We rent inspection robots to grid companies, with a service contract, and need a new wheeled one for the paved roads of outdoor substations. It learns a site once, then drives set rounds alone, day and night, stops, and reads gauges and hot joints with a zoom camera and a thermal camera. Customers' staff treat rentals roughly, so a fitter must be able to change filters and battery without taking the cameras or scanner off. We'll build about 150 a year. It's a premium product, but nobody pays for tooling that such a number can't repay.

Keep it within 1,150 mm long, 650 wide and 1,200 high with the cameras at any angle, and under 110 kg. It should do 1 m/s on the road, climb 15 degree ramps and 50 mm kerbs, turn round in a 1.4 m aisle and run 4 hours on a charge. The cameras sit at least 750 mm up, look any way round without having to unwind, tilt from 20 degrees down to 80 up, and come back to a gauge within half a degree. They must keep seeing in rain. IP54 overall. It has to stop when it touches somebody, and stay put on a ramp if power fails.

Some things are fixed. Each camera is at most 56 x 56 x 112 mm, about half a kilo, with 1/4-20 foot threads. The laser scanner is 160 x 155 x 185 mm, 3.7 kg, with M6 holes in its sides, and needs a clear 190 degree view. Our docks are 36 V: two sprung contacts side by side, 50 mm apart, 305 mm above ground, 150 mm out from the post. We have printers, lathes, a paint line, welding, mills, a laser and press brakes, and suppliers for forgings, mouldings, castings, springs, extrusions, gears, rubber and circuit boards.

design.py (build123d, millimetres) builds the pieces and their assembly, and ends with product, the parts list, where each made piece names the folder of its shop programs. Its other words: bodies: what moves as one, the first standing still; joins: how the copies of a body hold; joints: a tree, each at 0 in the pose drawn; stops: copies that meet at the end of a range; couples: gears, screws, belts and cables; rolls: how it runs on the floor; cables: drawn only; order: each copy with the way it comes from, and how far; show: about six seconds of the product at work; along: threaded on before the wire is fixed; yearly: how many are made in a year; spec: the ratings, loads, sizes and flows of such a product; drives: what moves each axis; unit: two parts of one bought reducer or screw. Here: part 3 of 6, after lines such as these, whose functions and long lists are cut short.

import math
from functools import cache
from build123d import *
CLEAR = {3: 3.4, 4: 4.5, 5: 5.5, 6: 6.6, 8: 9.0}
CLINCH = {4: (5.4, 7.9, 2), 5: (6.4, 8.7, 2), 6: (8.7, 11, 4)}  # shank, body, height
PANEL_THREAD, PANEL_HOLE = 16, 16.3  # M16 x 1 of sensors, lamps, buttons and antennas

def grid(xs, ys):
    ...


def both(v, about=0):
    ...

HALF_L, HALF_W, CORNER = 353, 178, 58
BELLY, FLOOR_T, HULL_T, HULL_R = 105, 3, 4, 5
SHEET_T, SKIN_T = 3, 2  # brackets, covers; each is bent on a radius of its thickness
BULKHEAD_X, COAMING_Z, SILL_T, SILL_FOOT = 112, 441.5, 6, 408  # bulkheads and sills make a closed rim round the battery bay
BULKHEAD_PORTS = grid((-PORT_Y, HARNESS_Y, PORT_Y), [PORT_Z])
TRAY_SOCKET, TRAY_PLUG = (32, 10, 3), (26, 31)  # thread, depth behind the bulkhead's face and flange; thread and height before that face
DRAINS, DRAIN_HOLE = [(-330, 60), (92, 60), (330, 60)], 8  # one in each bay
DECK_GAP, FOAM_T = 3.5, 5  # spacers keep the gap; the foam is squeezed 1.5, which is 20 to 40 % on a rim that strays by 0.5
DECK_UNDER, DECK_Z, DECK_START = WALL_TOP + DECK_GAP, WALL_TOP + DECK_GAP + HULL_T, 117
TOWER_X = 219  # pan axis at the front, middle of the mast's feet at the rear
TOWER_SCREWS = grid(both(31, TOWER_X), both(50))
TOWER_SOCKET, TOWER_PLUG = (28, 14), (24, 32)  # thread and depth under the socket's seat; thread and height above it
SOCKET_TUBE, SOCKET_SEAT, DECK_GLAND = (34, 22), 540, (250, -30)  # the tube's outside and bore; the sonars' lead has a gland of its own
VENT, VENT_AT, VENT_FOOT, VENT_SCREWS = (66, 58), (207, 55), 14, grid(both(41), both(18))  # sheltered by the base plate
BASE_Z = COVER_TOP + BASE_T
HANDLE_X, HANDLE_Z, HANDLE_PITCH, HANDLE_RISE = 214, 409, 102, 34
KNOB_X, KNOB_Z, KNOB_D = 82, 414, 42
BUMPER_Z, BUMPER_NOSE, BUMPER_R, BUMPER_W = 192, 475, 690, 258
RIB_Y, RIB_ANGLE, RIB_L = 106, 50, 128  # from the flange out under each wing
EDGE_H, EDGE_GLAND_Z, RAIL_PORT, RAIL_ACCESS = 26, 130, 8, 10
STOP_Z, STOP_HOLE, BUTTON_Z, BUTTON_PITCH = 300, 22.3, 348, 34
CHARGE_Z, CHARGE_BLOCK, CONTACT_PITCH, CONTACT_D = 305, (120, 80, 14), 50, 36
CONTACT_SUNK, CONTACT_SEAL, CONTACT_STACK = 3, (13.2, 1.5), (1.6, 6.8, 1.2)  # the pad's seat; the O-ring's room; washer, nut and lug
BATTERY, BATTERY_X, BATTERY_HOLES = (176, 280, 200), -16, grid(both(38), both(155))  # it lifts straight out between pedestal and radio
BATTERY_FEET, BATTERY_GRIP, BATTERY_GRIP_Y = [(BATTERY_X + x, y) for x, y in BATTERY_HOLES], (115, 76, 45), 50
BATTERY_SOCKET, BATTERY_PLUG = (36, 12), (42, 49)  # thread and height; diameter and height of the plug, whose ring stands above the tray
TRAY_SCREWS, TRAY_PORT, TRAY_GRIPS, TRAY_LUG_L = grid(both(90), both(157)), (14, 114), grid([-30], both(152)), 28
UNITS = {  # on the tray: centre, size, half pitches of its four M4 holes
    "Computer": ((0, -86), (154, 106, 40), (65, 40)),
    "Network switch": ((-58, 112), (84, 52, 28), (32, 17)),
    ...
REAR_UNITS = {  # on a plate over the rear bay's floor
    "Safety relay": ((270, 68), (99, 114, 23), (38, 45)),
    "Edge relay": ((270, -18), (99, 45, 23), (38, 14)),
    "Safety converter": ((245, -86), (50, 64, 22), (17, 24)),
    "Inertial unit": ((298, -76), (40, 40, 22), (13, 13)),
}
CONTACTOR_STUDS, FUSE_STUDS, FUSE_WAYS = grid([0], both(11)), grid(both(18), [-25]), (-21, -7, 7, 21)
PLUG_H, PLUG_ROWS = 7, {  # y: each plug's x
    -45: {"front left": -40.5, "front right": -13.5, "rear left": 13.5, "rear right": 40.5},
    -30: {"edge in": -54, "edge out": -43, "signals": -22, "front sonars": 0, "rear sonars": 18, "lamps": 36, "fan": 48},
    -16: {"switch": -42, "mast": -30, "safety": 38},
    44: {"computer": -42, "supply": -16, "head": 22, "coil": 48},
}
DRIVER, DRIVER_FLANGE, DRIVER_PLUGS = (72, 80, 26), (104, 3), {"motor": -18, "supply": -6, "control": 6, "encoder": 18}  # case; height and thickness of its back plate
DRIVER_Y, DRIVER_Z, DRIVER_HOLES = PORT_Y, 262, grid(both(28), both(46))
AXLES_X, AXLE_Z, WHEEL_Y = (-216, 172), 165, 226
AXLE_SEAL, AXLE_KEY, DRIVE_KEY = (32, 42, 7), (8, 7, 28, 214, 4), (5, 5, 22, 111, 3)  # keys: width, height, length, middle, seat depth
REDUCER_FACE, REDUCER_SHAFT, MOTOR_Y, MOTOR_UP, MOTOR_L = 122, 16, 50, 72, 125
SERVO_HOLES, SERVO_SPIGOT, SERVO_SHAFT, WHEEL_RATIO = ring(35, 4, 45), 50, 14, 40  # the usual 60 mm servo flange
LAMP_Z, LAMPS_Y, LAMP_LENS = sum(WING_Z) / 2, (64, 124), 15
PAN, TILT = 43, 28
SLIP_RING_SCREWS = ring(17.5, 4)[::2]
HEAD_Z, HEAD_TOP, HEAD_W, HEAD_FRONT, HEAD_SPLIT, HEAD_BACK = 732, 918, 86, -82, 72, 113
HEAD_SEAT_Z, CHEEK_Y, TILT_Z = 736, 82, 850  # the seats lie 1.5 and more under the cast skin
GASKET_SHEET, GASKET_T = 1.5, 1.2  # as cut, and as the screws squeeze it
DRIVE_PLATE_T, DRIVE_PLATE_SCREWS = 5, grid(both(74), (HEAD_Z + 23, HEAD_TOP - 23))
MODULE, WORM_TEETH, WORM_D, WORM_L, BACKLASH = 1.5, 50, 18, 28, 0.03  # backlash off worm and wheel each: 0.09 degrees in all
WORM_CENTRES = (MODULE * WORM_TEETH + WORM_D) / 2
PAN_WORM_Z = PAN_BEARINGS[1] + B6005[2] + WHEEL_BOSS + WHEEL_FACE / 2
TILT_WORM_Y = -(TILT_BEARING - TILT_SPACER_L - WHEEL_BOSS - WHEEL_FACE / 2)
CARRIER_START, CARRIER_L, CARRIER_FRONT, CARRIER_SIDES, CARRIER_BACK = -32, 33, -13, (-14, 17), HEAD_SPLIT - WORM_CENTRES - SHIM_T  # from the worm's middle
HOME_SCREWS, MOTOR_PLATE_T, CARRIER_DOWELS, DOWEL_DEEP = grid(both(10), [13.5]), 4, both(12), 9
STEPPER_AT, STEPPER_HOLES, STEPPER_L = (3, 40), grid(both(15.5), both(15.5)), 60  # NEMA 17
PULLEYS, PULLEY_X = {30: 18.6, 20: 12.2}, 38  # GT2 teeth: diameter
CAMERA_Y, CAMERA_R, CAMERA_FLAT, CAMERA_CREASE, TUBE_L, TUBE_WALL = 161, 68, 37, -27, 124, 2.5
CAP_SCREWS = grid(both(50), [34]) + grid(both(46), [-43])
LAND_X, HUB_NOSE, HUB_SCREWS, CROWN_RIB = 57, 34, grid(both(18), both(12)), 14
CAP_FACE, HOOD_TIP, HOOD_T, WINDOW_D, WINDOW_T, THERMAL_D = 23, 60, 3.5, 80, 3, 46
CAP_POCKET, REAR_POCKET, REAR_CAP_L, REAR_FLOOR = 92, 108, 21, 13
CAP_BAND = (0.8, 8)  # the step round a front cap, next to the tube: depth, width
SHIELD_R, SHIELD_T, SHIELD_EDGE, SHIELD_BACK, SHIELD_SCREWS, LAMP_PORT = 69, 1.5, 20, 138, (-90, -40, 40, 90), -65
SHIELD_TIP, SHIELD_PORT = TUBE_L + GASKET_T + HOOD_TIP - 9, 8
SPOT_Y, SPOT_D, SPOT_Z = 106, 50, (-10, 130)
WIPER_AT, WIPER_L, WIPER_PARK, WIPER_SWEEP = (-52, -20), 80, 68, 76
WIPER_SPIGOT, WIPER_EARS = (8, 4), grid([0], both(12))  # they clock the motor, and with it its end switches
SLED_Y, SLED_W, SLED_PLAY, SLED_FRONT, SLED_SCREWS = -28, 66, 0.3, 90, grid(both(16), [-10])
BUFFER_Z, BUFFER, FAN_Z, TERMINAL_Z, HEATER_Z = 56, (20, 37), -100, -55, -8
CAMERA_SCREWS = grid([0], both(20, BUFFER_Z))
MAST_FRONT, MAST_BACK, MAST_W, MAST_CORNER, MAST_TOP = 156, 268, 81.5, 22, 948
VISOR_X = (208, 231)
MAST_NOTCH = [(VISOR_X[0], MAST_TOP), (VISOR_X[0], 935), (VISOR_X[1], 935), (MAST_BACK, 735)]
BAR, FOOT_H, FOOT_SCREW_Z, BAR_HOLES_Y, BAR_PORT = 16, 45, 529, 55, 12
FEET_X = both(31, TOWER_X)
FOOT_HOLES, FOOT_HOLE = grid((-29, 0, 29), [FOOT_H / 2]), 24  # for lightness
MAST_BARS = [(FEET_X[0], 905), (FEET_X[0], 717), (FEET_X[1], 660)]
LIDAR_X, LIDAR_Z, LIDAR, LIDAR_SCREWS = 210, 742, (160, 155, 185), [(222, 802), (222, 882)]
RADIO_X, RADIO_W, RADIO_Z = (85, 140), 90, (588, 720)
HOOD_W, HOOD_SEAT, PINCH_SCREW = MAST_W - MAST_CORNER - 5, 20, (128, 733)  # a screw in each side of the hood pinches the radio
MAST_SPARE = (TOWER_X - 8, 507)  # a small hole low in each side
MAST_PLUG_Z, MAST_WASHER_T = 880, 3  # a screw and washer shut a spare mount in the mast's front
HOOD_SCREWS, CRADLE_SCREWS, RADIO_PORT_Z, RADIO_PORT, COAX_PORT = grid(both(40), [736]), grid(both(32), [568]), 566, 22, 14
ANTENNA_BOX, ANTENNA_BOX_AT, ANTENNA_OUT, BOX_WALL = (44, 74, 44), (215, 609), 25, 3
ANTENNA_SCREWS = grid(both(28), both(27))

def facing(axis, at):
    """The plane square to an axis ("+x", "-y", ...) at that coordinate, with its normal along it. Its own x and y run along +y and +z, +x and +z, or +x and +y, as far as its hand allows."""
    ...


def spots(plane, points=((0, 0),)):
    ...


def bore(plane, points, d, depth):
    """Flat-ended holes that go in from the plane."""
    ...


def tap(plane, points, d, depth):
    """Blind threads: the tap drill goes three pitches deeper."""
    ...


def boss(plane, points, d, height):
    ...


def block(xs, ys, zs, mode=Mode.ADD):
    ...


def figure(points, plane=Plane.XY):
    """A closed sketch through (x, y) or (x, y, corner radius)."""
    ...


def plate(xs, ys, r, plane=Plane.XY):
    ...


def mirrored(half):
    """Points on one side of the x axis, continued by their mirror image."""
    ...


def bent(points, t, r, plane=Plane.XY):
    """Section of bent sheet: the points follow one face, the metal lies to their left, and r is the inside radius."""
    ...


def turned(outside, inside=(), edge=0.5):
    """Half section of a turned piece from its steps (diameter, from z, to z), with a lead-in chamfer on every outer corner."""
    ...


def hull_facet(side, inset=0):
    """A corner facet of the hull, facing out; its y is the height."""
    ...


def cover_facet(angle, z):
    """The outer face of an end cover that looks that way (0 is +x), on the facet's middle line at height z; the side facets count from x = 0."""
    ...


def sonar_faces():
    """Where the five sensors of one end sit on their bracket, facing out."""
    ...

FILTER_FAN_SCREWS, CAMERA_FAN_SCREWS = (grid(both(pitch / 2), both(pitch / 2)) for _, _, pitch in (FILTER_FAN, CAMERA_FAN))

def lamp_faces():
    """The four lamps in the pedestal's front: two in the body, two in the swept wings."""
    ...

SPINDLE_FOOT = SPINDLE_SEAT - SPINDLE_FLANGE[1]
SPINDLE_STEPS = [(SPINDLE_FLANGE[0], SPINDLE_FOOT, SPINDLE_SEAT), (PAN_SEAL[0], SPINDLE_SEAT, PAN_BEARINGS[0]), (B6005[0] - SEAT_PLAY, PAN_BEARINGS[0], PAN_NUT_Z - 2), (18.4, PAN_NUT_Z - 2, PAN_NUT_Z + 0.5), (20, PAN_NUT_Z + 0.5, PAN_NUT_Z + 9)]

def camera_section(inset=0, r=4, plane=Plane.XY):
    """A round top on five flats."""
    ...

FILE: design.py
@cache
def tube_section():
    """The extrusion: four screw ribs, a crown rib under the sun shield, a land for the hub, and two grooved rails for the sled."""
    edge, low, high = SLED_W / 2 + 0.5, SLED_Y - SKIN_T - SLED_PLAY, SLED_Y + SLED_PLAY
    rail = [(edge, -CAMERA_R), (edge + 2.5, -CAMERA_R), (edge + 2.5, high + 1.8), (edge - 3, high + 1.8), (edge - 3, high), (edge, high), (edge, low), (edge - 4, low), (edge - 4, low - 1.8), (edge, low - 4)]
    with BuildSketch() as room:
        add(camera_section(TUBE_WALL, 2))
        for x, y in CAP_SCREWS:
            with Locations((x * 1.08, y * 1.08)):
                SlotCenterToCenter(0.16 * math.hypot(x, y), 9, rotation=math.degrees(math.atan2(y, x)), mode=Mode.SUBTRACT)
        with Locations((LAND_X + 10, 0)):
            Rectangle(20, 80, mode=Mode.SUBTRACT)
        with Locations((0, CAMERA_R)):
            RectangleRounded(12, 2 * CROWN_RIB, 2, mode=Mode.SUBTRACT)
        for side in (-1, 1):
            add(figure([(side * x, y) for x, y in rail]), mode=Mode.SUBTRACT)
    with BuildSketch() as section:
        Circle(SHIELD_R)
        with Locations((0, CAMERA_R)):
            Rectangle(16, 10, mode=Mode.INTERSECT)
        add(camera_section())
        add(room.sketch, mode=Mode.SUBTRACT)
    return section.sketch


HUB_SCREW_X = 62  # floor of the counterbores

@cache
def make_camera_tube():
    with BuildPart() as tube:
        extrude(tube_section(), amount=TUBE_L, both=True)
        for end in (facing("+z", TUBE_L), facing("-z", -TUBE_L)):
            tap(end, CAP_SCREWS if end.z_dir.Z > 0 else [(x, -y) for x, y in CAP_SCREWS], 3, 11)
        side, screws = facing("+x", CAMERA_R), [(y, z) for z, y in HUB_SCREWS]
        bore(side, [(0, 0)], HUB_NOSE, CAMERA_R - LAND_X)
        bore(side, screws, CLEAR[4], CAMERA_R - LAND_X)
        bore(side, screws, 7.5, CAMERA_R - HUB_SCREW_X)
        tap(facing("+y", SHIELD_R), grid([0], SHIELD_SCREWS), 4, 9.7)  # blind, so that no rain gets in
        bore(facing("+y", SHIELD_R), [(0, LAMP_PORT)], 6.5, CROWN_RIB + 2)
    return tube.part


@cache
def make_cap_gasket():
    with BuildPart() as gasket:
        extrude(camera_section(), amount=GASKET_SHEET)
        with BuildSketch() as opening:
            add(camera_section(5, 2))
            with Locations(*CAP_SCREWS):
                Circle(6, mode=Mode.SUBTRACT)
        extrude(amount=GASKET_SHEET, mode=Mode.SUBTRACT)
        bore(facing("+z", GASKET_SHEET), CAP_SCREWS, CLEAR[3], GASKET_SHEET)
    return gasket.part


HOOD_SLOPE = (HOOD_TIP - CAP_FACE - 1) / (2 * CAMERA_R)
HOOD_RIM = Plane(origin=(0, CAMERA_R, HOOD_TIP), x_dir=(1, 0, 0), z_dir=(0, -HOOD_SLOPE, 1))
CAP_CBORE, CAP_HOLLOW, APERTURE = 3.5, 15, 72
WIPER_MOTOR_SCREWS = [(WIPER_AT[0] + x, WIPER_AT[1] + y) for x, y in WIPER_EARS]


def front_cap(wiper):
    """The window is bonded in flush, so that the wiper passes over it."""
    with BuildPart() as cap:
        extrude(camera_section(CAP_BAND[0]), amount=CAP_BAND[1])
        extrude(camera_section(plane=facing("+z", CAP_BAND[1])), amount=HOOD_TIP - CAP_BAND[1])
        face = facing("+z", CAP_FACE)
        extrude(camera_section(HOOD_T, 7, face), amount=HOOD_TIP, mode=Mode.SUBTRACT)
        split(bisect_by=HOOD_RIM, keep=Keep.BOTTOM)
        bore(face, [(0, 0)], WINDOW_D + 0.3, WINDOW_T)
        bore(face, [(0, 0)], APERTURE, CAP_FACE)
        bore(facing("-z", 0), [(0, 0)], CAP_POCKET, CAP_HOLLOW)
        bore(face, CAP_SCREWS, CLEAR[3], CAP_FACE)
        bore(face, CAP_SCREWS, 6, CAP_CBORE)
        if wiper:
            bore(face, [WIPER_AT], 4.2, CAP_FACE)
            bore(facing("-z", 0), [(WIPER_AT[0], -WIPER_AT[1])], WIPER_SPIGOT[0], WIPER_SPIGOT[1] + 0.5)
            tap(facing("-z", 0), [(x, -y) for x, y in WIPER_MOTOR_SCREWS], 3, 8)
    return cap.part


@cache
def make_zoom_cap():
    return front_cap(wiper=True)


@cache
def make_thermal_cap():
    return front_cap(wiper=False)


REAR_STEPS = [(0, 8), (1.2, 14), (2.4, REAR_CAP_L)]  # inset, up to


def rear_step(inset):
    return camera_section(inset, 5.2 - inset if inset else 4)


@cache
def make_rear_cap():
    with BuildPart() as cap:
        for inset, height in REAR_STEPS:
            extrude(rear_step(inset), amount=height)
        chamfer(cap.edges().group_by(Axis.Z)[-1], 1.5)
        bore(facing("-z", 0), [(0, 0)], REAR_POCKET, REAR_FLOOR)
        bore(facing("+z", REAR_CAP_L), CAP_SCREWS, CLEAR[3], REAR_CAP_L)
        bore(facing("+z", REAR_CAP_L), CAP_SCREWS, 6, CAP_CBORE)
        tap(facing("-z", REAR_FLOOR), [(x, -y) for x, y in SLED_SCREWS], 3, 5)
    return cap.part


@cache
def make_sun_shield():
    with BuildPart() as shield:
        half = math.degrees(math.acos(SHIELD_EDGE / SHIELD_R))
        revolve(plate((SHIELD_R, SHIELD_R + SHIELD_T), (-SHIELD_BACK, 200), 0, Plane.XZ).rotate(Axis.Z, 90 - half), Axis.Z, 2 * half)
        split(bisect_by=Plane((0, CAMERA_R, SHIELD_TIP), z_dir=HOOD_RIM.z_dir), keep=Keep.BOTTOM)
        crown = facing("+y", SHIELD_R + SHIELD_T)
        bore(crown, grid([0], SHIELD_SCREWS), CLEAR[4], 2 * SHIELD_T)
        bore(crown, [(0, LAMP_PORT)], SHIELD_PORT, 2 * SHIELD_T)
    return shield.part


@cache
def make_lamp_bracket():
    foot = SHIELD_R + SHIELD_T
    with BuildPart() as bracket:
        extrude(bent([(SPOT_Y + 15, SPOT_Z[0]), (foot, SPOT_Z[0]), (foot, SHIELD_SCREWS[0] - 10)], SHEET_T, SHEET_T, Plane.YZ), amount=14, both=True)
        bore(facing("+z", SPOT_Z[0]), [(0, SPOT_Y)], PANEL_HOLE, SHEET_T)
        bore(facing("+y", foot + SHEET_T), grid([0], SHIELD_SCREWS[:2]), CLEAR[4], SHEET_T)
        bore(facing("+y", foot + SHEET_T), [(0, LAMP_PORT)], SHIELD_PORT, SHEET_T)
    return bracket.part


SLED_BACK = -(TUBE_L + GASKET_T + REAR_FLOOR)
FAN_SCREWS, TERMINAL_SCREWS = [(x, FAN_Z + z) for x, z in CAMERA_FAN_SCREWS], grid(both(18), [TERMINAL_Z])


@cache
def make_camera_sled():
    """Screwed to the rear cap; its edges run in the tube's rails, and a rubber buffer presses them up against the rails' lips."""
    with BuildPart() as sled:
        extrude(bent([(2, SLED_BACK), (SLED_Y - SKIN_T, SLED_BACK), (SLED_Y - SKIN_T, SLED_FRONT)][::-1], SKIN_T, SKIN_T, Plane.YZ), amount=SLED_W / 2, both=True)
        bore(facing("+z", SLED_BACK + SKIN_T), SLED_SCREWS, CLEAR[3], SKIN_T)
        face = facing("+y", SLED_Y)
        bore(face, FAN_SCREWS + TERMINAL_SCREWS, CLEAR[3], SKIN_T)
        bore(face, [(0, FAN_Z)], 34, SKIN_T)
        with BuildSketch(face):  # two 1/4-20 UNC camera screws
            with Locations(*CAMERA_SCREWS):
                SlotOverall(14, 6.8, rotation=90)
        extrude(amount=-SKIN_T, mode=Mode.SUBTRACT)
    return sled.part


@cache
def make_thermal_bezel():
    with BuildPart() as bezel:
        revolve(turned([(WINDOW_D, 0, WINDOW_T + 1.5)], [(THERMAL_D - 4, 0, 1.5), (THERMAL_D + 0.2, 1.5, WINDOW_T + 1.5)], edge=0.3), Axis.Z)
    return bezel.part


WIPER_LIFT, WIPER_HUB, WIPER_BAR, WIPER_STUB = 6, (11, 10), (7, 5), 22  # above the glass; diameter and height; width and height; length
BLADE_START, LEAF_T, LEAF_FREE, LEAF_SCREWS = 16, 0.3, 5, grid((10.5, 17.5), [0])
BLADE_SADDLE, LEAF_R, LEAF_TIP = both(5, (BLADE_START + WIPER_L - 2) / 2), 5 * LEAF_T, 3.5
BLADE_SCREW, SADDLE_Z = (sum(BLADE_SADDLE) / 2, -0.5), (-3.5, LEAF_TIP - LEAF_R)


def wiper_plan():
    with BuildSketch() as plan:
        Circle(WIPER_HUB[0] / 2)
        with Locations((WIPER_STUB / 2, 0)):
            SlotOverall(WIPER_STUB, WIPER_BAR[0])
        fillet([v for v in plan.vertices() if 2 < v.X < 8 and abs(v.Y) > 1], 3.5)
    return plan.sketch


@cache
def make_wiper_arm():
    with BuildPart() as arm:
        extrude(wiper_plan(), amount=WIPER_BAR[1])
        boss(Plane.XY, [(0, 0)], *WIPER_HUB)
        bore(facing("+z", WIPER_HUB[1]), [(0, 0)], 4, WIPER_HUB[1])
        bore(facing("-y", -WIPER_HUB[0]), [(0, WIPER_HUB[1] / 2)], 3, WIPER_HUB[0])
        bore(facing("+z", WIPER_BAR[1]), LEAF_SCREWS, 3, WIPER_BAR[1])
    return arm.part


@cache
def make_wiper_spring():
    """Two ears at its end hold the blade's saddle, on a screw through all three. It is bent 2 further than it sits, and presses with 1.1 N."""
    line = [(LEAF_SCREWS[0][0] - 4, WIPER_BAR[1]), (WIPER_STUB + 2, WIPER_BAR[1]), (BLADE_SADDLE[0] - 6, LEAF_TIP), (BLADE_SADDLE[0], LEAF_TIP)]
    half, top = WIPER_BAR[0] / 2, LEAF_TIP + LEAF_T
    with BuildPart() as leaf:
        extrude(bent(line, LEAF_T, LEAF_R, Plane.XZ), amount=half, both=True)
        for side in (-1, 1):  # reliefs
            block((BLADE_SADDLE[0] - 1, BLADE_SADDLE[0]), (side * (half - LEAF_T - LEAF_R), side * half), (LEAF_TIP, top), Mode.SUBTRACT)
        extrude(bent([(half, SADDLE_Z[0]), (half, top), (-half, top), (-half, SADDLE_Z[0])], LEAF_T, LEAF_R, facing("+x", BLADE_SADDLE[0])), amount=BLADE_SADDLE[1] - BLADE_SADDLE[0])
        bore(facing("-y", -half), [BLADE_SCREW], 3.2, 2 * half)
        bore(facing("+z", WIPER_BAR[1] + LEAF_T), LEAF_SCREWS, 3.2, LEAF_T)
    return leaf.part


# ================================================================ mast
MAST_INSIDE, PANEL_X = MAST_W - SHEET_T, FEET_X[1] + BAR / 2
MAST_SCREWS = grid(FEET_X, [FOOT_SCREW_Z]) + MAST_BARS
PANEL_SCREWS = grid(both(BAR_HOLES_Y), (FOOT_SCREW_Z, MAST_BARS[2][1]))
VISOR_Z = LIDAR_Z + LIDAR[2] + DECK_GAP  # its underside
ANTENNA_HOLES = [(ANTENNA_BOX_AT[0] + x, ANTENNA_BOX_AT[1] + z) for x, z in ANTENNA_SCREWS]


@cache
def make_mast_shell():
    with BuildPart() as shell:
        extrude(bent(mirrored([(MAST_BACK, MAST_W), (MAST_FRONT + MAST_CORNER, MAST_W), (MAST_FRONT, MAST_W - MAST_CORNER)]), SHEET_T, SHEET_T, facing("+z", BASE_Z)), amount=MAST_TOP - BASE_Z)
        extrude(figure([*MAST_NOTCH, (MAST_BACK, MAST_TOP)], Plane.XZ), amount=MAST_W, both=True, mode=Mode.SUBTRACT)
        side, front = facing("-y", -MAST_W), facing("-x", MAST_FRONT)
        bore(side, MAST_SCREWS, CLEAR[5], 2 * MAST_W)
        bore(side, LIDAR_SCREWS, CLEAR[6], 2 * MAST_W)
        bore(side, [MAST_SPARE], CLEAR[3], 2 * MAST_W)
        bore(side, ANTENNA_HOLES, CLINCH[4][0], 2 * MAST_W)
        bore(side, [(ANTENNA_BOX_AT[0], ANTENNA_BOX_AT[1] - 15)], COAX_PORT, 2 * MAST_W)
        bore(front, HOOD_SCREWS + CRADLE_SCREWS, CLEAR[4], SHEET_T)
        bore(front, [(0, RADIO_PORT_Z)], RADIO_PORT, SHEET_T)
        bore(front, [(0, MAST_PLUG_Z)], CLINCH[6][0], SHEET_T)
    return shell.part


@cache
def make_mast_foot():
    with BuildPart() as foot:
        block(both(BAR / 2), both(MAST_INSIDE), (0, FOOT_H))
        for face in (facing("+y", MAST_INSIDE), facing("-y", -MAST_INSIDE)):
            tap(face, [(0, FOOT_SCREW_Z - BASE_Z)], 5, 12)
        tap(facing("-z", 0), [(0, y) for _, y in TOWER_SCREWS[:2]], 6, 15)
        bore(facing("+x", BAR / 2), grid(both(BAR_HOLES_Y), [FOOT_SCREW_Z - BASE_Z]), 4, BAR)
        bore(facing("+x", BAR / 2), FOOT_HOLES, FOOT_HOLE, BAR)
    return foot.part


@cache
def make_mast_bar():
    with BuildPart() as bar:
        Box(BAR, 2 * MAST_INSIDE, BAR)
        for face in (facing("+y", MAST_INSIDE), facing("-y", -MAST_INSIDE)):
            tap(face, [(0, 0)], 5, 12)
        bore(facing("+x", BAR / 2), grid(both(BAR_HOLES_Y), [0]), 4, BAR)
        bore(facing("+x", BAR / 2), [(0, 0)], BAR_PORT, BAR)
    return bar.part


@cache
def make_mast_panel():
    with BuildPart() as panel:
        extrude(bent([(PANEL_X + SKIN_T, BASE_Z + 0.5), (PANEL_X + SKIN_T, LIDAR_Z - 1), (PANEL_X - 16, LIDAR_Z - 1)], SKIN_T, SKIN_T, Plane.XZ), amount=MAST_INSIDE - 0.5, both=True)
        face = facing("+x", PANEL_X + SKIN_T)
        bore(face, PANEL_SCREWS, CLEAR[4], SKIN_T)
        bore(face, [(0, MAST_BARS[2][1])], CLINCH[6][0], SKIN_T)  # the microphone comes off with the panel
    return panel.part


LIDAR_GAP = MAST_INSIDE - LIDAR[1] / 2


@cache
def make_lidar_shim():
    """Lies flat. Picked from 0.5 to 1.5 thick, it is slid in beside the lidar once that is in place, and fills the gap that the lidar came in with."""
    with BuildPart() as shim:
        extrude(plate((LIDAR_X, VISOR_X[1]), (LIDAR_Z, LIDAR_Z + LIDAR[2]), 2), amount=LIDAR_GAP)
        bore(facing("+z", LIDAR_GAP), LIDAR_SCREWS, 7, LIDAR_GAP)
    return shim.part


@cache
def make_mast_lid():
    """Welded into the shell; it steps down and runs on over the lidar's top, where a foam strip seals it."""
    mitre, (step, lip) = SHEET_T * math.tan(math.radians(22.5)), VISOR_X
    flat = step - 2 * SKIN_T
    with BuildPart() as lid:
        extrude(figure(mirrored([(flat, MAST_INSIDE), (MAST_FRONT + MAST_CORNER + mitre, MAST_INSIDE, 4), (MAST_FRONT + SHEET_T, MAST_W - MAST_CORNER - mitre, 4)]), facing("+z", MAST_TOP)), amount=-SKIN_T)
        extrude(bent([(lip, VISOR_Z + SKIN_T), (step, VISOR_Z + SKIN_T), (step, MAST_TOP), (flat - 1, MAST_TOP)], SKIN_T, SKIN_T, Plane.XZ), amount=MAST_INSIDE, both=True)
    return lid.part


RADIO_FOOT = ((RADIO_X[0] + 14, RADIO_X[1]), both(RADIO_W / 2 - 8))


@cache
def make_radio_hood():
    with BuildPart() as hood:
        extrude(plate((RADIO_X[0] - 9, MAST_FRONT), both(HOOD_W), 3, facing("+z", RADIO_Z[1])), amount=28)
        chamfer(hood.edges().group_by(Axis.Z)[-1], 1)
        seat = plate((RADIO_X[0] - 0.3, RADIO_X[1] + 0.3), both(RADIO_W / 2 + 0.3), 10, facing("+z", RADIO_Z[1]))
        extrude(seat, amount=HOOD_SEAT, mode=Mode.SUBTRACT)
        extrude(plate((RADIO_X[0] + 3, RADIO_X[1] - 3), both(RADIO_W / 2 - 3), 7, facing("+z", RADIO_Z[1])), amount=25, mode=Mode.SUBTRACT)
        bore(facing("+x", MAST_FRONT), HOOD_SCREWS, 5, 10)
        bore(facing("-y", -HOOD_W), [PINCH_SCREW], 5, 2 * HOOD_W)
    return hood.part


@cache
def make_radio_cradle():
    (x0, x1), (y0, y1) = RADIO_FOOT
    with BuildPart() as cradle:
        extrude(plate((x0 - 4, MAST_FRONT), (y0 - 5, y1 + 5), 3, facing("+z", RADIO_Z[0])), amount=-38)
        extrude(plate((x0 - 0.3, x1 + 0.3), (y0 - 0.3, y1 + 0.3), 5, facing("+z", RADIO_Z[0])), amount=-35, mode=Mode.SUBTRACT)
        bore(facing("+x", MAST_FRONT), [(0, RADIO_PORT_Z)], RADIO_PORT + 3, 20)
        bore(facing("+x", MAST_FRONT), CRADLE_SCREWS, 5, 10)
    return cradle.part


@cache
def make_antenna_box():
    """Open toward the mast (z = 0); its y is up."""
    width, height, depth = ANTENNA_BOX
    with BuildPart() as box:
        extrude(plate(both(width / 2), both(height / 2), 2), amount=depth)
        fillet(box.edges().group_by(Axis.Z)[-1], 1.5)
        extrude(plate(both(width / 2 + 11.5), both(height / 2), 3), amount=BOX_WALL)
        extrude(plate(both(width / 2 - 2.5), both(height / 2 - BOX_WALL), 1), amount=depth - 2.5, mode=Mode.SUBTRACT)
        bore(facing("+z", BOX_WALL), ANTENNA_SCREWS, CLEAR[4], BOX_WALL)
        bore(facing("+y", height / 2), [(0, ANTENNA_OUT)], PANEL_HOLE, BOX_WALL)
    return box.part


# ================================================================ standard parts
def socket(top, across, depth):
    with BuildSketch(facing("+z", top)) as hexagon:
        RegularPolygon(across / 2, 6, major_radius=False)
    extrude(hexagon.sketch, amount=-depth, mode=Mode.SUBTRACT)


@cache
def make_screw(size):
    """From a name such as ISO4762 M4x12: cap, button, countersunk or set screw."""
    standard, thread = size.split(" M")
    d, length = map(int, thread.split("x"))
    tip = [(0, -length), (0.4 * d, -length), (d / 2, 0.1 * d - length)]
    cap, dome = {3: 5.5, 4: 7, 5: 8.5, 6: 10, 8: 13}[d] / 2, {3: 5.7, 4: 7.6, 5: 9.5, 6: 10.5, 8: 14}[d] / 2
    head, key = {
        "ISO4762": ([(d / 2, 0), (cap, 0), (cap, 0.9 * d), (cap - 0.1 * d, d), (0, d)], 0.8 * d),
        "ISO7380": ([(d / 2, 0), (dome, 0), (dome, 0.15 * d), (0.6 * dome, 0.55 * d, 0.6 * d), (0, 0.55 * d)], 0.6 * d),
        "ISO10642": ([(d / 2, -0.62 * d), (1.12 * d, 0), (0, 0)], 0.6 * d),
        "ISO4026": ([(d / 2, 0), (0, 0)], 0.5 * d),
    }[standard]
    with BuildPart() as screw:
        revolve(figure(tip + head, Plane.XZ), Axis.Z)
        socket(head[-1][1], key, 0.4 * d)
    return screw.part


@cache
def make_nut(d, across, height, collar=0):
    with BuildPart() as nut:
        with BuildSketch():
            RegularPolygon(across / 2, 6, major_radius=False)
        extrude(amount=height)
        if collar:
            boss(facing("+z", height), [(0, 0)], 0.9 * across, collar)
        bore(facing("+z", height + collar), [(0, 0)], d, height + collar)
    return nut.part


@cache
def make_round(*steps, hole=0):
    """A round part from its steps (diameter, from z, to z): washers, clinch nuts, standoffs, inserts, rings, glass."""
    with BuildPart() as part:
        revolve(turned(steps, [(hole, steps[0][1], steps[-1][2])] if hole else (), edge=0.3), Axis.Z)
    return part.part


def make_clinch_nut(d):
    shank, body, height = CLINCH[d]
    return make_round((shank, -0.9, 0), (body, 0, height), hole=d)


def raceway(bearing, gap=0, play=0):
    """Steps between a bearing's rings. Its row of balls is a ridge on the inner one."""
    bore_d, outside, width = bearing
    land, balls, (a, b) = bore_d + 0.32 * (outside - bore_d) + gap, bore_d + 0.44 * (outside - bore_d) + gap, both(width / 4 + play, width / 2)
    return [(land, 0, a), (balls, a, b), (land, b, width)]


def make_inner_ring(bearing):
    return make_round(*raceway(bearing), hole=bearing[0])


@cache
def make_outer_ring(bearing, shift=0):
    """A preload shifts it along its inner ring."""
    with BuildPart() as outer:
        revolve(turned([(bearing[1], 0, bearing[2])], raceway(bearing, 0.6, 0.02 + shift), edge=0.3), Axis.Z)
    return outer.part


@cache
def make_lip_seal(size):
    shaft, outside, width = size[0] / 2, size[1] / 2, size[2]
    with BuildPart() as seal:
        revolve(figure([(outside, 0.4), (outside, width), (shaft + 0.6, width), (shaft, 1.6), (shaft + 0.9, 0.8), (shaft + 1.8, width - 1.5), (outside - 1.2, width - 1.5), (outside - 1.2, 0), (outside - 0.4, 0)], Plane.XZ), Axis.Z)
    return seal.part


@cache
def make_key(width, height, length, play=0.04):
    """DIN 6885 A; it lies along z and stands on x = 0. The worm wheels' keys are fitted, without play."""
    with BuildPart() as key:
        with BuildSketch(Plane.YZ):
            SlotOverall(length - 0.1, width - play, rotation=90)
        extrude(amount=height)
    return key.part


@cache
def make_locknut():
    with BuildPart() as nut:
        revolve(turned([(32, 0, 6)], [(20, 0, 6)]), Axis.Z)
        with PolarLocations(16, 4):
            Box(4, 4, 14, mode=Mode.SUBTRACT)
    return nut.part


@cache
def make_gland():
    with BuildPart() as gland:
        revolve(figure([(2.5, -8), (6, -8), (6, 5.5), (8.3, 5.5), (8.3, 17), (6, 22), (2.5, 22)], Plane.XZ), Axis.Z)
        add(make_nut(10, 15, 3.5))
    return gland.part


def make_grommet(hole, sheet, inside):
    return make_round((hole + 2.4, -sheet - 2, -sheet), (hole, -sheet, 0), (hole + 5, 0, 2), hole=inside)


def make_drain_valve():
    """A rubber duckbill: water gets out, and none in."""
    return make_round((7, -FLOOR_T - 5, -FLOOR_T - 1.5), (13, -FLOOR_T - 1.5, -FLOOR_T), (DRAIN_HOLE, -FLOOR_T, 0), (DRAIN_HOLE + 2, 0, 1), hole=4)


def make_pin(d, length):
    return make_round((d, 0, length))


@cache
def make_o_ring(inside, cord):
    with BuildPart() as seal:
        Torus((inside + cord) / 2, cord / 2)
    return seal.part


@cache
def make_lid_seal():
    with BuildPart() as strip:
        block((VISOR_X[1] - 17, VISOR_X[1] - 2), both(MAST_INSIDE), (VISOR_Z - FOAM_T, VISOR_Z))
    return strip.part


# ================================================================ bought units
@cache
def make_handle():
    foot = HANDLE_PITCH / 2
    with BuildPart() as handle:
        with BuildLine(Plane.XZ) as arch:
            FilletPolyline((5 - foot, 0), (17 - foot, HANDLE_RISE - 5), (foot - 17, HANDLE_RISE - 5), (foot - 5, 0), radius=18)
        with BuildSketch(Plane(origin=arch.line @ 0, x_dir=(0, 1, 0), z_dir=arch.line % 0)):
            Ellipse(8.5, 5)
        sweep(path=arch.line)
        split(bisect_by=Plane.XY)
        with BuildSketch():
            with Locations((3 - foot, 0), (foot - 3, 0)):
                SlotOverall(23, 18)
        extrude(amount=6)
        bore(facing("+z", 30), grid(both(foot), [0]), 10, 24)
        bore(facing("+z", 6), grid(both(foot), [0]), CLEAR[5], 6)
    return handle.part


@cache
def make_star_knob():
    with BuildPart() as knob:
        with BuildSketch(facing("+z", 9)) as star:
            Circle(KNOB_D / 2)
            with PolarLocations(KNOB_D / 2 + 10.5, 5, 54):
                Circle(15, mode=Mode.SUBTRACT)
            fillet(star.vertices(), 2.5)
        extrude(amount=12)
        fillet(knob.edges().group_by(Axis.Z)[-1], 2)
        boss(Plane.XY, [(0, 0)], 18, 9)
        boss(facing("-z", 0), [(0, 0)], 6, 14)
    return knob.part


def make_sonar():
    return make_round((PANEL_THREAD, -22, 0), (24, 0, 8))


@cache
def make_marker_lamp():
    with BuildPart() as lamp:
        add(make_round((PANEL_THREAD, -16, 0), (22, 0, 2)))
        bore(facing("+z", 2), [(0, 0)], LAMP_LENS, 0.7)  # its bezel keeps the lens in
        bore(facing("+z", 1.3), [(0, 0)], LAMP_LENS + 2, 0.8)
    return lamp.part


@cache
def make_key_switch():
    with BuildPart() as switch:
        add(make_push_button())
        block(both(1), both(4), (-10, 4), Mode.SUBTRACT)
    return switch.part


def make_push_button():
    return make_round((PANEL_THREAD, -26, 0), (24, 0, 2.5), (17, 2.5, 4))


@cache
def make_stop_button():
    with BuildPart() as button:
        revolve(figure([(0, -44), (10, -44), (10, -16), (11, -16), (11, 0), (14.5, 0), (14.5, 11), (11, 12), (11, 19), (20, 22, 1), (20, 32, 4), (0, 34)], Plane.XZ), Axis.Z)
    return button.part


@cache
def make_battery():
    (length, width, height), (grip_l, grip_w, grip_deep) = BATTERY, BATTERY_GRIP
    with BuildPart() as battery:
        extrude(plate(both(length / 2), both(width / 2), 6), amount=height)
        extrude(plate(*[both(v + 11) for v in BATTERY_HOLES[-1]], 6), amount=4)
        bore(facing("+z", 4), BATTERY_HOLES, 7, 4)
        for y in both(BATTERY_GRIP_Y):  # two handles, each over a hollow in its lid
            extrude(plate(both(grip_l / 2), both(grip_w / 2, y), 10, facing("+z", height)), amount=-grip_deep, mode=Mode.SUBTRACT)
            extrude(plate(both(9, y), (height - 4, height + 8), 4, Plane.YZ), amount=grip_l / 2 + 8, both=True)
        boss(facing("+z", height), [(TRAY_PORT[0] - BATTERY_X, TRAY_PORT[1])], *BATTERY_SOCKET)  # keyed socket: power, charge, switch and data
    return battery.part


@cache
def make_battery_plug():
    with BuildPart() as plug_body:
        revolve(turned([(BATTERY_PLUG[0], 0, BATTERY_PLUG[1])], edge=1), Axis.Z)
        bore(facing("-z", 0), [(0, 0)], BATTERY_SOCKET[0], BATTERY_SOCKET[1] + 3)
    return plug_body.part


@cache
def make_tray_socket():
    """Its contacts lie behind the bulkhead's face."""
    thread, deep, flange = TRAY_SOCKET
    with BuildPart() as receptacle:
        revolve(turned([(thread, -deep, 0), (thread + 6, 0, flange)]), Axis.Z)
        bore(facing("+z", flange), [(0, 0)], TRAY_PLUG[0], deep)
    return receptacle.part


def make_tray_plug():
    return make_round((TRAY_PLUG[0], -5, TRAY_SOCKET[2]), (34, TRAY_SOCKET[2], 15), (22, 15, TRAY_PLUG[1]))


@cache
def make_unit(name):
    """A case with four tapped holes, and fins where it gives off heat."""
    _, (length, width, height), (u, v) = (UNITS | REAR_UNITS)[name]
    with BuildPart() as unit:
        extrude(plate(both(length / 2), both(width / 2), 3), amount={"Contactor": 14, "Fuse block": 22}.get(name, height))
        if name == "Contactor":
            boss(Plane.XY, [(0, 0)], width - 4, height - 8)
            boss(Plane.XY, CONTACTOR_STUDS, 10, height)
        elif name == "Fuse block":
            boss(Plane.XY, FUSE_STUDS, 10, height)
            for x in FUSE_WAYS:  # a two-pole socket and a blade fuse for each driver
                block(both(5, x), both(8), (0, height))
                block(both(2.5, x), (12, 31), (0, height - 2))
        elif name in ("Computer", "Converter"):
            with Locations(*[(x, 0, height) for x in range(10 - length // 2, length // 2 - 5, 9)]):
                Box(5, width, 16, mode=Mode.SUBTRACT)
        bore(facing("-z", 0), grid(both(u), both(v)), 4, 9)
    return unit.part


@cache
def make_pad(length, width, thick):
    with BuildPart() as pad:
        block(both(length / 2), both(width / 2), (0, thick))
    return pad.part


def make_tower_socket():
    return make_round((TOWER_SOCKET[0], -TOWER_SOCKET[1], 0), (SOCKET_TUBE[0] - 1, 0, 4), (TOWER_PLUG[0], 4, 14))


@cache
def make_tower_plug():
    with BuildPart() as plug_body:
        revolve(turned([(32, 4, 20), (27, 20, TOWER_PLUG[1])]), Axis.Z)
        bore(facing("-z", 4), [(0, 0)], TOWER_PLUG[0], 12)
    return plug_body.part


@cache
def make_servo_driver():
    width, height, depth = DRIVER
    with BuildPart() as driver:
        extrude(plate(both(width / 2), both(height / 2), 2), amount=depth)
        extrude(plate(both(width / 2), both(DRIVER_FLANGE[0] / 2), 3), amount=DRIVER_FLANGE[1])
        with Locations(*[(x, -8, depth) for x in range(-27, 28, 9)]):
            Box(4, height - 30, 10, mode=Mode.SUBTRACT)
        for x in DRIVER_PLUGS.values():
            block(both(5, x), (height / 2, height / 2 + PLUG_H), (9, 23))
        bore(facing("+z", DRIVER_FLANGE[1]), DRIVER_HOLES, CLEAR[4], DRIVER_FLANGE[1])
    return driver.part


MOTOR_SEAT = Plane(origin=(0, MOTOR_UP, MOTOR_Y), x_dir=(1, 0, 0), z_dir=(0, -1, 0))  # z runs down the motor's shaft
REDUCER_FLANGE_T, REDUCER_GEARS, CLAMP_SCREW = 8, (46, MOTOR_Y + 6.4, 88), (11.5, 12)


@cache
def make_reducer_case():
    with BuildPart() as case:
        extrude(plate(both(30), both(30), 3, facing("+z", REDUCER_FACE)), amount=-REDUCER_FLANGE_T)
        revolve(turned([(56, MOTOR_Y - 28, REDUCER_FACE), (SERVO_SPIGOT, REDUCER_FACE, REDUCER_FACE + 3)]), Axis.Z)
        boss(MOTOR_SEAT, [(0, 0)], 40, MOTOR_UP)
        extrude(plate(both(30), both(30), 3, MOTOR_SEAT), amount=34)
        bore(facing("+z", REDUCER_FACE), SERVO_HOLES, 5, REDUCER_FLANGE_T)
        bore(facing("+z", REDUCER_FACE + 3), [(0, 0)], 30.2, REDUCER_FACE + 3 - MOTOR_Y)
        bore(facing("+z", REDUCER_GEARS[2] + 0.1), [(0, 0)], REDUCER_GEARS[0] + 0.4, REDUCER_GEARS[2] - REDUCER_GEARS[1] + 0.2)
        bore(Plane(MOTOR_SEAT.location * facing("+x", 30).location), [CLAMP_SCREW], 8, 30)  # for the key
        top = Plane(MOTOR_SEAT.origin, x_dir=(1, 0, 0), z_dir=(0, 1, 0))
        for d, depth in ((SERVO_SPIGOT, 3.5), (38, 21), (25.2, 32), (12.2, MOTOR_UP + 8)):
            bore(top, [(0, 0)], d, depth)
        bore(top, SERVO_HOLES, 5, 12)
    return case.part


@cache
def make_reducer_output():
    with BuildPart() as output:
        revolve(turned([REDUCER_GEARS, (30, REDUCER_GEARS[2], REDUCER_FACE + 3)]), Axis.Z)
        bore(facing("+z", REDUCER_FACE + 3), [(0, 0)], REDUCER_SHAFT, 31)
        block((0, REDUCER_SHAFT / 2 + 2.3), both(DRIVE_KEY[0] / 2), (REDUCER_FACE - 26, REDUCER_FACE + 3), Mode.SUBTRACT)
    return output.part


@cache
def make_reducer_input():
    """Clamp collar and bevel pinion shaft."""
    with BuildPart() as pinion:
        revolve(turned([(34, 4, 20), (25, 20, 31.8), (12, 31.8, MOTOR_UP + 7)]), Axis.Z)
        block(both(0.75), (0, 20), (4, 28), Mode.SUBTRACT)
        bore(facing("+x", 20), [CLAMP_SCREW], 7.6, 16)
        bore(facing("+x", 4), [CLAMP_SCREW], CLEAR[4], 4)
        bore(facing("+x", 0), [CLAMP_SCREW], 4, 16)
        bore(facing("-z", 4), [(0, 0)], SERVO_SHAFT, 26.5)
    return pinion.part


@cache
def make_servo_motor():
    """Stator, brake and encoder in one case."""
    with BuildPart() as motor:
        extrude(plate(both(30), both(30), 3), amount=-8)
        body = [(x * a, y * b) for x, y in ((1, 1), (-1, 1), (-1, -1), (1, -1)) for a, b in (((30, 11), (11, 30)) if x == y else ((11, 30), (30, 11)))]
        extrude(figure([(*p, 4) for p in body]), amount=28 - MOTOR_L)
        boss(facing("-z", 0), [(0, 0)], 54, MOTOR_L - 8)
        boss(facing("-z", 0), grid(both(13), [0]), 15, MOTOR_L)  # power and encoder plugs
        boss(Plane.XY, [(0, 0)], SERVO_SPIGOT, 3)
        bore(Plane.XY, SERVO_HOLES, CLEAR[5], 8)
        bore(facing("+z", 3), [(0, 0)], SERVO_SHAFT + 0.2, 105)
        bore(facing("+z", -14), [(0, 0)], 28.6, 50)
    return motor.part


def make_servo_rotor():
    return make_round((SERVO_SHAFT, -101, -63.8), (28, -63.8, -14.2), (SERVO_SHAFT, -14.2, 30))


@cache
def make_stepper():
    with BuildPart() as motor:
        extrude(plate(both(21), both(21), 4), amount=-STEPPER_L)
        boss(Plane.XY, [(0, 0)], 22, 2)
        bore(Plane.XY, STEPPER_HOLES, 3, 5)
        bore(facing("+z", 2), [(0, 0)], 5.1, 52)
        bore(facing("+z", -9), [(0, 0)], 22.4, 28)
    return motor.part


@cache
def make_stepper_rotor():
    with BuildPart() as rotor:
        revolve(turned([(5, -49, -36.8), (22, -36.8, -9.2), (5, -9.2, 22)]), Axis.Z)
        block((2, 3), both(3), (4, 22), Mode.SUBTRACT)
    return rotor.part


@cache
def make_pulley(teeth, shaft):  # without its teeth
    d = PULLEYS[teeth]
    with BuildPart() as pulley:
        revolve(turned([(max(d, 16) - 0.6, 0, 7), (d + 3.5, 7, 8), (d, 8, 15), (d + 3.5, 15, 16)], [(shaft, 0, 16)], edge=0.2), Axis.Z)
        bore(facing("+x", 12), [(0, 3.5)], 3, 12)
    return pulley.part

@cache
def make_belt():  # without its teeth
    span, large, small = math.hypot(*STEPPER_AT), PULLEYS[30] / 2, PULLEYS[20] / 2
    lean = math.acos((large - small) / span)
    with BuildPart() as belt:
        for grow, mode in ((0.8, Mode.ADD), (0, Mode.SUBTRACT)):
            with BuildSketch():
                with BuildLine():
                    a, b = ((x + (r + grow) * math.cos(lean), (r + grow) * math.sin(lean)) for x, r in ((0, large), (span, small)))
                    Line(a, b)
                    ThreePointArc(b, (span + small + grow, 0), (b[0], -b[1]))
                    Line((b[0], -b[1]), (a[0], -a[1]))
                    ThreePointArc((a[0], -a[1]), (-large - grow, 0), a)
                make_face()
            extrude(amount=3, both=True, mode=mode)
    return belt.part


HOME_SWITCH_T = 7


@cache
def make_home_switch():
    with BuildPart() as switch:
        extrude(plate(both(14), (9.5, 17.5), 1), amount=HOME_SWITCH_T)
        bore(facing("+z", HOME_SWITCH_T), HOME_SCREWS, CLEAR[3], HOME_SWITCH_T)
    return switch.part


@cache
def make_slip_ring():
    with BuildPart() as capsule:
        with BuildSketch():
            SlotOverall(44, 10)
        extrude(amount=-2.5)
        boss(facing("-z", 0), [(0, 0)], 22, 28)
        bore(Plane.XY, [(0, 0)], 10.2, 24)
        bore(facing("+z", -4), [(0, 0)], 15.2, 20)
        bore(Plane.XY, SLIP_RING_SCREWS, CLEAR[3], 2.5)
    return capsule.part


def make_slip_ring_rotor():
    """Its leads turn it with the head."""
    return make_round((15, -23.9, -4.1), (10, -4.1, SPINDLE_STEPS[-1][2] + 2 - SPINDLE_FOOT))


@cache
def make_camera(width, length, lens):
    with BuildPart() as camera:
        extrude(plate(both(width / 2), both(SLED_Y), 3, facing("+z", 24)), amount=length)
        revolve(turned([(lens - 6, 24 + length, 118), (lens, 118, TUBE_L + CAP_HOLLOW - 3)]), Axis.Z)
        bore(facing("-y", SLED_Y), CAMERA_SCREWS, 6.35, 7)  # 1/4-20 UNC
    return camera.part


def make_camera_screw():
    return make_round((6.35, -7, 0), (11, 0, 3.4))


@cache
def make_fan(side, thick, pitch):
    with BuildPart() as fan:
        extrude(plate(both(side / 2), both(side / 2), 3), amount=thick)
        bore(facing("+z", thick), [(0, 0)], side - 3, thick)
        boss(Plane.XY, [(0, 0)], 0.45 * side, thick - 1)
        with PolarLocations(0.34 * side, 7):
            with Locations(Location((0, 0, thick / 2), (35, 0, 0))):
                Box(0.275 * side, 0.175 * side, 1)
        bore(facing("+z", thick), grid(both(pitch / 2), both(pitch / 2)), 3, thick)
    return fan.part


@cache
def make_terminal_strip():
    with BuildPart() as strip:
        block(both(23), both(8), (0, 14))
        bore(facing("+z", 14), grid(range(-16, 17, 4), [0]), 2.6, 3)
        bore(facing("-z", 0), grid(both(18), [0]), 3, 8)
    return strip.part


@cache
def make_heater():
    with BuildPart() as heater:
        extrude(plate(both(22), both(25), 3), amount=1.5)
    return heater.part


@cache
def make_wiper_motor():
    spigot_d, spigot_l = WIPER_SPIGOT
    with BuildPart() as motor:
        revolve(turned([(16, -46, 0), (spigot_d - 0.05, 0, spigot_l)]), Axis.Z)
        with BuildSketch():
            SlotCenterToCenter(2 * WIPER_EARS[1][1], 7, rotation=90)
        extrude(amount=-2)
        bore(Plane.XY, WIPER_EARS, 3.2, 2)
        bore(facing("+z", spigot_l), [(0, 0)], 4.1, spigot_l + 11)
    return motor.part


@cache
def make_wiper_shaft():
    with BuildPart() as shaft:
        revolve(turned([(4, -10.8, CAP_FACE + WIPER_LIFT + WIPER_HUB[1])], edge=0.3), Axis.Z)
        block(both(3), (-3, -1.5), (CAP_FACE + WIPER_LIFT, 60), Mode.SUBTRACT)
    return shaft.part


@cache
def make_wiper_blade():
    with BuildPart() as blade:
        lip = -WIPER_LIFT - 0.2
        half = [(1.5, -2.4), (1.5, -3.1), (0.7, -3.1), (0.7, -3.7), (1.6, -3.9), (0.4, lip)]
        extrude(figure(half + [(-y, z) for y, z in half[::-1]], facing("+x", BLADE_START)), amount=WIPER_L - 2 - BLADE_START)
    return blade.part


@cache
def make_blade_spine():
    """The channel that is crimped round the rubber's head, with its saddle."""
    with BuildPart() as spine:
        block((BLADE_START, WIPER_L - 2), both(2), (SADDLE_Z[0], -2))
        block(BLADE_SADDLE, both(WIPER_BAR[0] / 2 - LEAF_T), SADDLE_Z)
        add(make_wiper_blade(), mode=Mode.SUBTRACT)
        bore(facing("-y", -WIPER_BAR[0] / 2), [BLADE_SCREW], 3.1, WIPER_BAR[0])
    return spine.part


@cache
def make_spot_lamp():
    length = SPOT_Z[1] - SPOT_Z[0]
    with BuildPart() as lamp:
        revolve(turned([(PANEL_THREAD, -13, 0), (SPOT_D - 3, 0, length - 24), (SPOT_D, length - 24, length)], edge=1), Axis.Z)
        bore(facing("+z", length), [(0, 0)], SPOT_D - 9, 1)  # its bezel keeps the lens in
        bore(facing("+z", length - 1), [(0, 0)], SPOT_D - 7, 3)
    return lamp.part


LIDAR_WINDOW, LIDAR_THREAD = (36, 82, 172), 9  # where the optics begin: x, lower and upper z; depth of its M6 holes


def lidar_plan(inset=0):
    length, width, _ = LIDAR
    return figure(mirrored([(0, width / 2 - inset), (length - 62, width / 2 - inset, 70), (length - inset, 30 - inset / 2, 34)]))


def lidar_opening():
    x, low, high = LIDAR_WINDOW
    return figure([(x + 2, low + 6, 26), (LIDAR[0] + 5, low - 4), (LIDAR[0] + 5, high), (x - 5, high, 12)], Plane.XZ)


@cache
def make_lidar():
    length, width, height = LIDAR
    with BuildPart() as lidar:
        extrude(lidar_plan(), amount=height)
        fillet([e for e in lidar.edges().group_by(Axis.Z)[-1] if e.center().X > 1], 5)
        extrude(figure([(length - 40, 0), (length + 1, 0), (length + 1, 24)], Plane.XZ), amount=width, both=True, mode=Mode.SUBTRACT)
        extrude(lidar_opening(), amount=width, both=True, mode=Mode.SUBTRACT)
        for side in (facing("-y", -width / 2), Plane(origin=(0, width / 2 - LIDAR_THREAD, 0), x_dir=(1, 0, 0), z_dir=(0, -1, 0))):
            bore(side, [(x - LIDAR_X, z - LIDAR_Z) for x, z in LIDAR_SCREWS], 6, LIDAR_THREAD)
    return lidar.part


@cache
def make_lidar_optics():
    """The dark window cone, between its sill and its cowl."""
    x, low, high = LIDAR_WINDOW
    with BuildPart() as optics:
        extrude(lidar_plan(3), amount=LIDAR[2])
        extrude(lidar_opening(), amount=LIDAR[1], both=True, mode=Mode.INTERSECT)
        extrude(figure([(x + 16, low + 16, 16), (LIDAR[0] + 5, low + 10), (LIDAR[0] + 5, high - 26), (x + 12, high - 22, 8)], Plane.XZ), amount=LIDAR[1], both=True, mode=Mode.SUBTRACT)
        with Locations((LIDAR[0] - 76, 0, low + 8)):
            Cone(66, 50, high - low - 24, align=(Align.CENTER, Align.CENTER, Align.MIN))
        extrude(lidar_opening(), amount=LIDAR[1], both=True, mode=Mode.INTERSECT)
    return optics.part


@cache
def make_microphone():
    with BuildPart() as microphone:
        revolve(figure([(0, -14), (3, -14), (3, 0), (27, 0), (27, 16), (25, 16), (25, 42, 24), (0, 42)], Plane.XZ), Axis.Z)
    return microphone.part


@cache
def make_radio():
    with BuildPart() as radio:
        extrude(plate(RADIO_X, both(RADIO_W / 2), 10, facing("+z", RADIO_Z[0])), amount=RADIO_Z[1] + HOOD_SEAT - RADIO_Z[0])
        for z in (RADIO_Z[0] + 14, RADIO_Z[1] - 6):
            extrude(plate((RADIO_X[0] - 2.5, RADIO_X[1]), both(RADIO_W / 2 + 2.5), 10, facing("+z", z)), amount=3)
        extrude(plate(*RADIO_FOOT, 5, facing("+z", RADIO_Z[0])), amount=-8)
    return radio.part


@cache
def make_antenna():
    """Dome, cone, spring, and a whip with a loading coil."""
    spring = [(r, z) for k in range(7) for r, z in ((2.6, 42 + 4 * k), (4, 44 + 4 * k))]
    coil = [(r, z) for k in range(4) for r, z in ((1.6, 138 + 5 * k), (4, 140.5 + 5 * k))]
    with BuildPart() as antenna:
        revolve(figure([(0, -13), (8, -13), (8, 0), (14, 0), (14, 3), (12, 4), (11, 15, 6), (6, 16), (3.5, 40), *spring, (1.6, 72), *coil, (1.6, 158), (1.6, 214), (2.6, 215), (2.6, 222), (0, 223)], Plane.XZ), Axis.Z)
    return antenna.part


# ================================================================ where every copy stands
def on(frames, *places):
    """Each of the places, in each of the frames."""
    return [frame * place for frame in frames for place in places]


def up(z):
    return Pos(0, 0, z)


HERE, FLIP, SQUEEZED = Location(), Rot(0, 180, 0), up((GASKET_T - GASKET_SHEET) / 2)
ENDS = [Rot(0, 0, 180), HERE]  # front, rear
FRONT, REAR = ENDS[:1], ENDS[1:]
WHEEL_NAMES = ["front left", "front right", "rear left", "rear right"]
AXLES = [Plane(origin=(x, 0, AXLE_Z), x_dir=(-side, 0, 0), z_dir=(0, side, 0)).location for x in AXLES_X for side in (-1, 1)]
WHEELS = [axle * Rot(0, 0, spin) for axle, spin in zip(AXLES, (26, 0, 0, 0))]
MOTORS, RIMS = on(AXLES, MOTOR_SEAT.location), on(WHEELS, up(WHEEL_Y))
HANDLES = on(ENDS, *[cover_facet(90 * side, HANDLE_Z).location * Pos(HANDLE_X, 0) for side in (-1, 1)])
RAILS = on(ENDS, Pos(BUMPER_NOSE, 0, BUMPER_Z - SHEET_T))
CHARGER = spots(facing("+x", HALF_L), [(0, CHARGE_Z)])
CONTACTS = on(CHARGER, *spots(facing("+z", CHARGE_BLOCK[2] - CONTACT_SUNK), grid(both(CONTACT_PITCH / 2), [0])))
TOWER = [Pos(-TOWER_X, 0, 0)]
VENTS, SOCKET_TUBES, TOWER_SOCKETS = on(ENDS, Pos(*VENT_AT, DECK_Z)), on(ENDS, Pos(TOWER_X, 0, DECK_Z)), on(ENDS, Pos(TOWER_X, 0, SOCKET_SEAT))
TRAY_SOCKETS, DECK_GLANDS = on(ENDS, *[Pos(0, y, z) * facing("-x", BULKHEAD_X).location for y, z in BULKHEAD_PORTS]), on(ENDS, Pos(*DECK_GLAND, DECK_Z))
KEY_SWITCH = spots(hull_facet(1), [(0, BUTTON_Z)])
RIBS = [Pos(HALF_L + SHEET_T * (1 + math.sin(math.radians(RIB_ANGLE)) / 2), side * RIB_Y, BUMPER_Z - SHEET_T) * Rot(0, 0, side * RIB_ANGLE) * Plane.XZ.location for side in (-1, 1)]
HEAD = [TOWER[0] * Rot(0, 0, PAN)]
CRADLE = [HEAD[0] * up(TILT_Z) * Rot(0, TILT, 0)]
SHAFT = on(CRADLE, facing("+y", 0).location)
SHAFT_ENDS = on(CRADLE, *[Plane(origin=(0, 0, 0), x_dir=(-1, 0, 0), z_dir=(0, side, 0)).location for side in (-1, 1)])
CHEEKS = on(HEAD, *[up(TILT_Z) * facing(side, 0).location for side in ("-y", "+y")])
DRIVES = on(HEAD, Plane(origin=(WORM_CENTRES, 0, PAN_WORM_Z), x_dir=(0, -1, 0), z_dir=(0, 0, 1)).location, Plane(origin=(WORM_CENTRES, TILT_WORM_Y, TILT_Z), x_dir=(0, 0, 1), z_dir=(0, 1, 0)).location)
WORMS = [drive * Plane(origin=(0, 0, 0), x_dir=(0, -1, 0), z_dir=(1, 0, 0)).location * Rot(0, 0, WORM_TEETH * turn % 360) for drive, turn in zip(DRIVES, (-PAN, 180 + TILT))]  # in mesh
WORM_WHEELS = [TOWER[0] * up(PAN_WORM_Z), SHAFT[0] * up(TILT_WORM_Y)]
STEPPERS = on(DRIVES, *spots(facing("+x", CARRIER_L), [STEPPER_AT]))
DRIVE_BACK = facing("+x", HEAD_SPLIT + DRIVE_PLATE_T)
CAMERAS = on(CRADLE, *[Plane(origin=(0, side * CAMERA_Y, 0), x_dir=(0, -1, 0), z_dir=(-1, 0, 0)).location for side in (-1, 1)])
THERMAL, ZOOM = CAMERAS[:1], CAMERAS[1:]
TUBES = [CAMERAS[0] * FLIP, CAMERAS[1]]
NOSES, TAILS = on(CAMERAS, up(TUBE_L + GASKET_T)), on(CAMERAS, FLIP * up(TUBE_L + GASKET_T))
WIPER_SEAT = on(NOSES[1:], Pos(*WIPER_AT))
WIPER = on(WIPER_SEAT, Rot(0, 0, WIPER_PARK))
WIPER_ARM = on(WIPER, up(CAP_FACE + WIPER_LIFT))
BLADE_PIN = on(WIPER_ARM, *spots(facing("-y", -WIPER_BAR[0] / 2), [BLADE_SCREW]))
CROWN, SLED_UNDER = facing("+y", SHIELD_R + SHIELD_T), facing("-y", SLED_Y - SKIN_T)
ANTENNA_BOXES = [Plane(origin=(ANTENNA_BOX_AT[0], side * MAST_W, ANTENNA_BOX_AT[1]), x_dir=(-side, 0, 0), z_dir=(0, side, 0)).location for side in (-1, 1)]
ANTENNAS = on(ANTENNA_BOXES, *spots(facing("+y", ANTENNA_BOX[1] / 2), [(0, ANTENNA_OUT)]))
MAST_PLUG = spots(facing("-x", MAST_FRONT), [(0, MAST_PLUG_Z)])
SONARS, LAMPS = on(ENDS, *[f.location for f in sonar_faces()]), on(TOWER, *[f.location for f in lamp_faces()])
GLANDS, SPOT = on(ENDS, *spots(facing("+x", HALF_L), [(0, EDGE_GLAND_Z)])), on(ZOOM, Pos(0, SPOT_Y, SPOT_Z[0]))
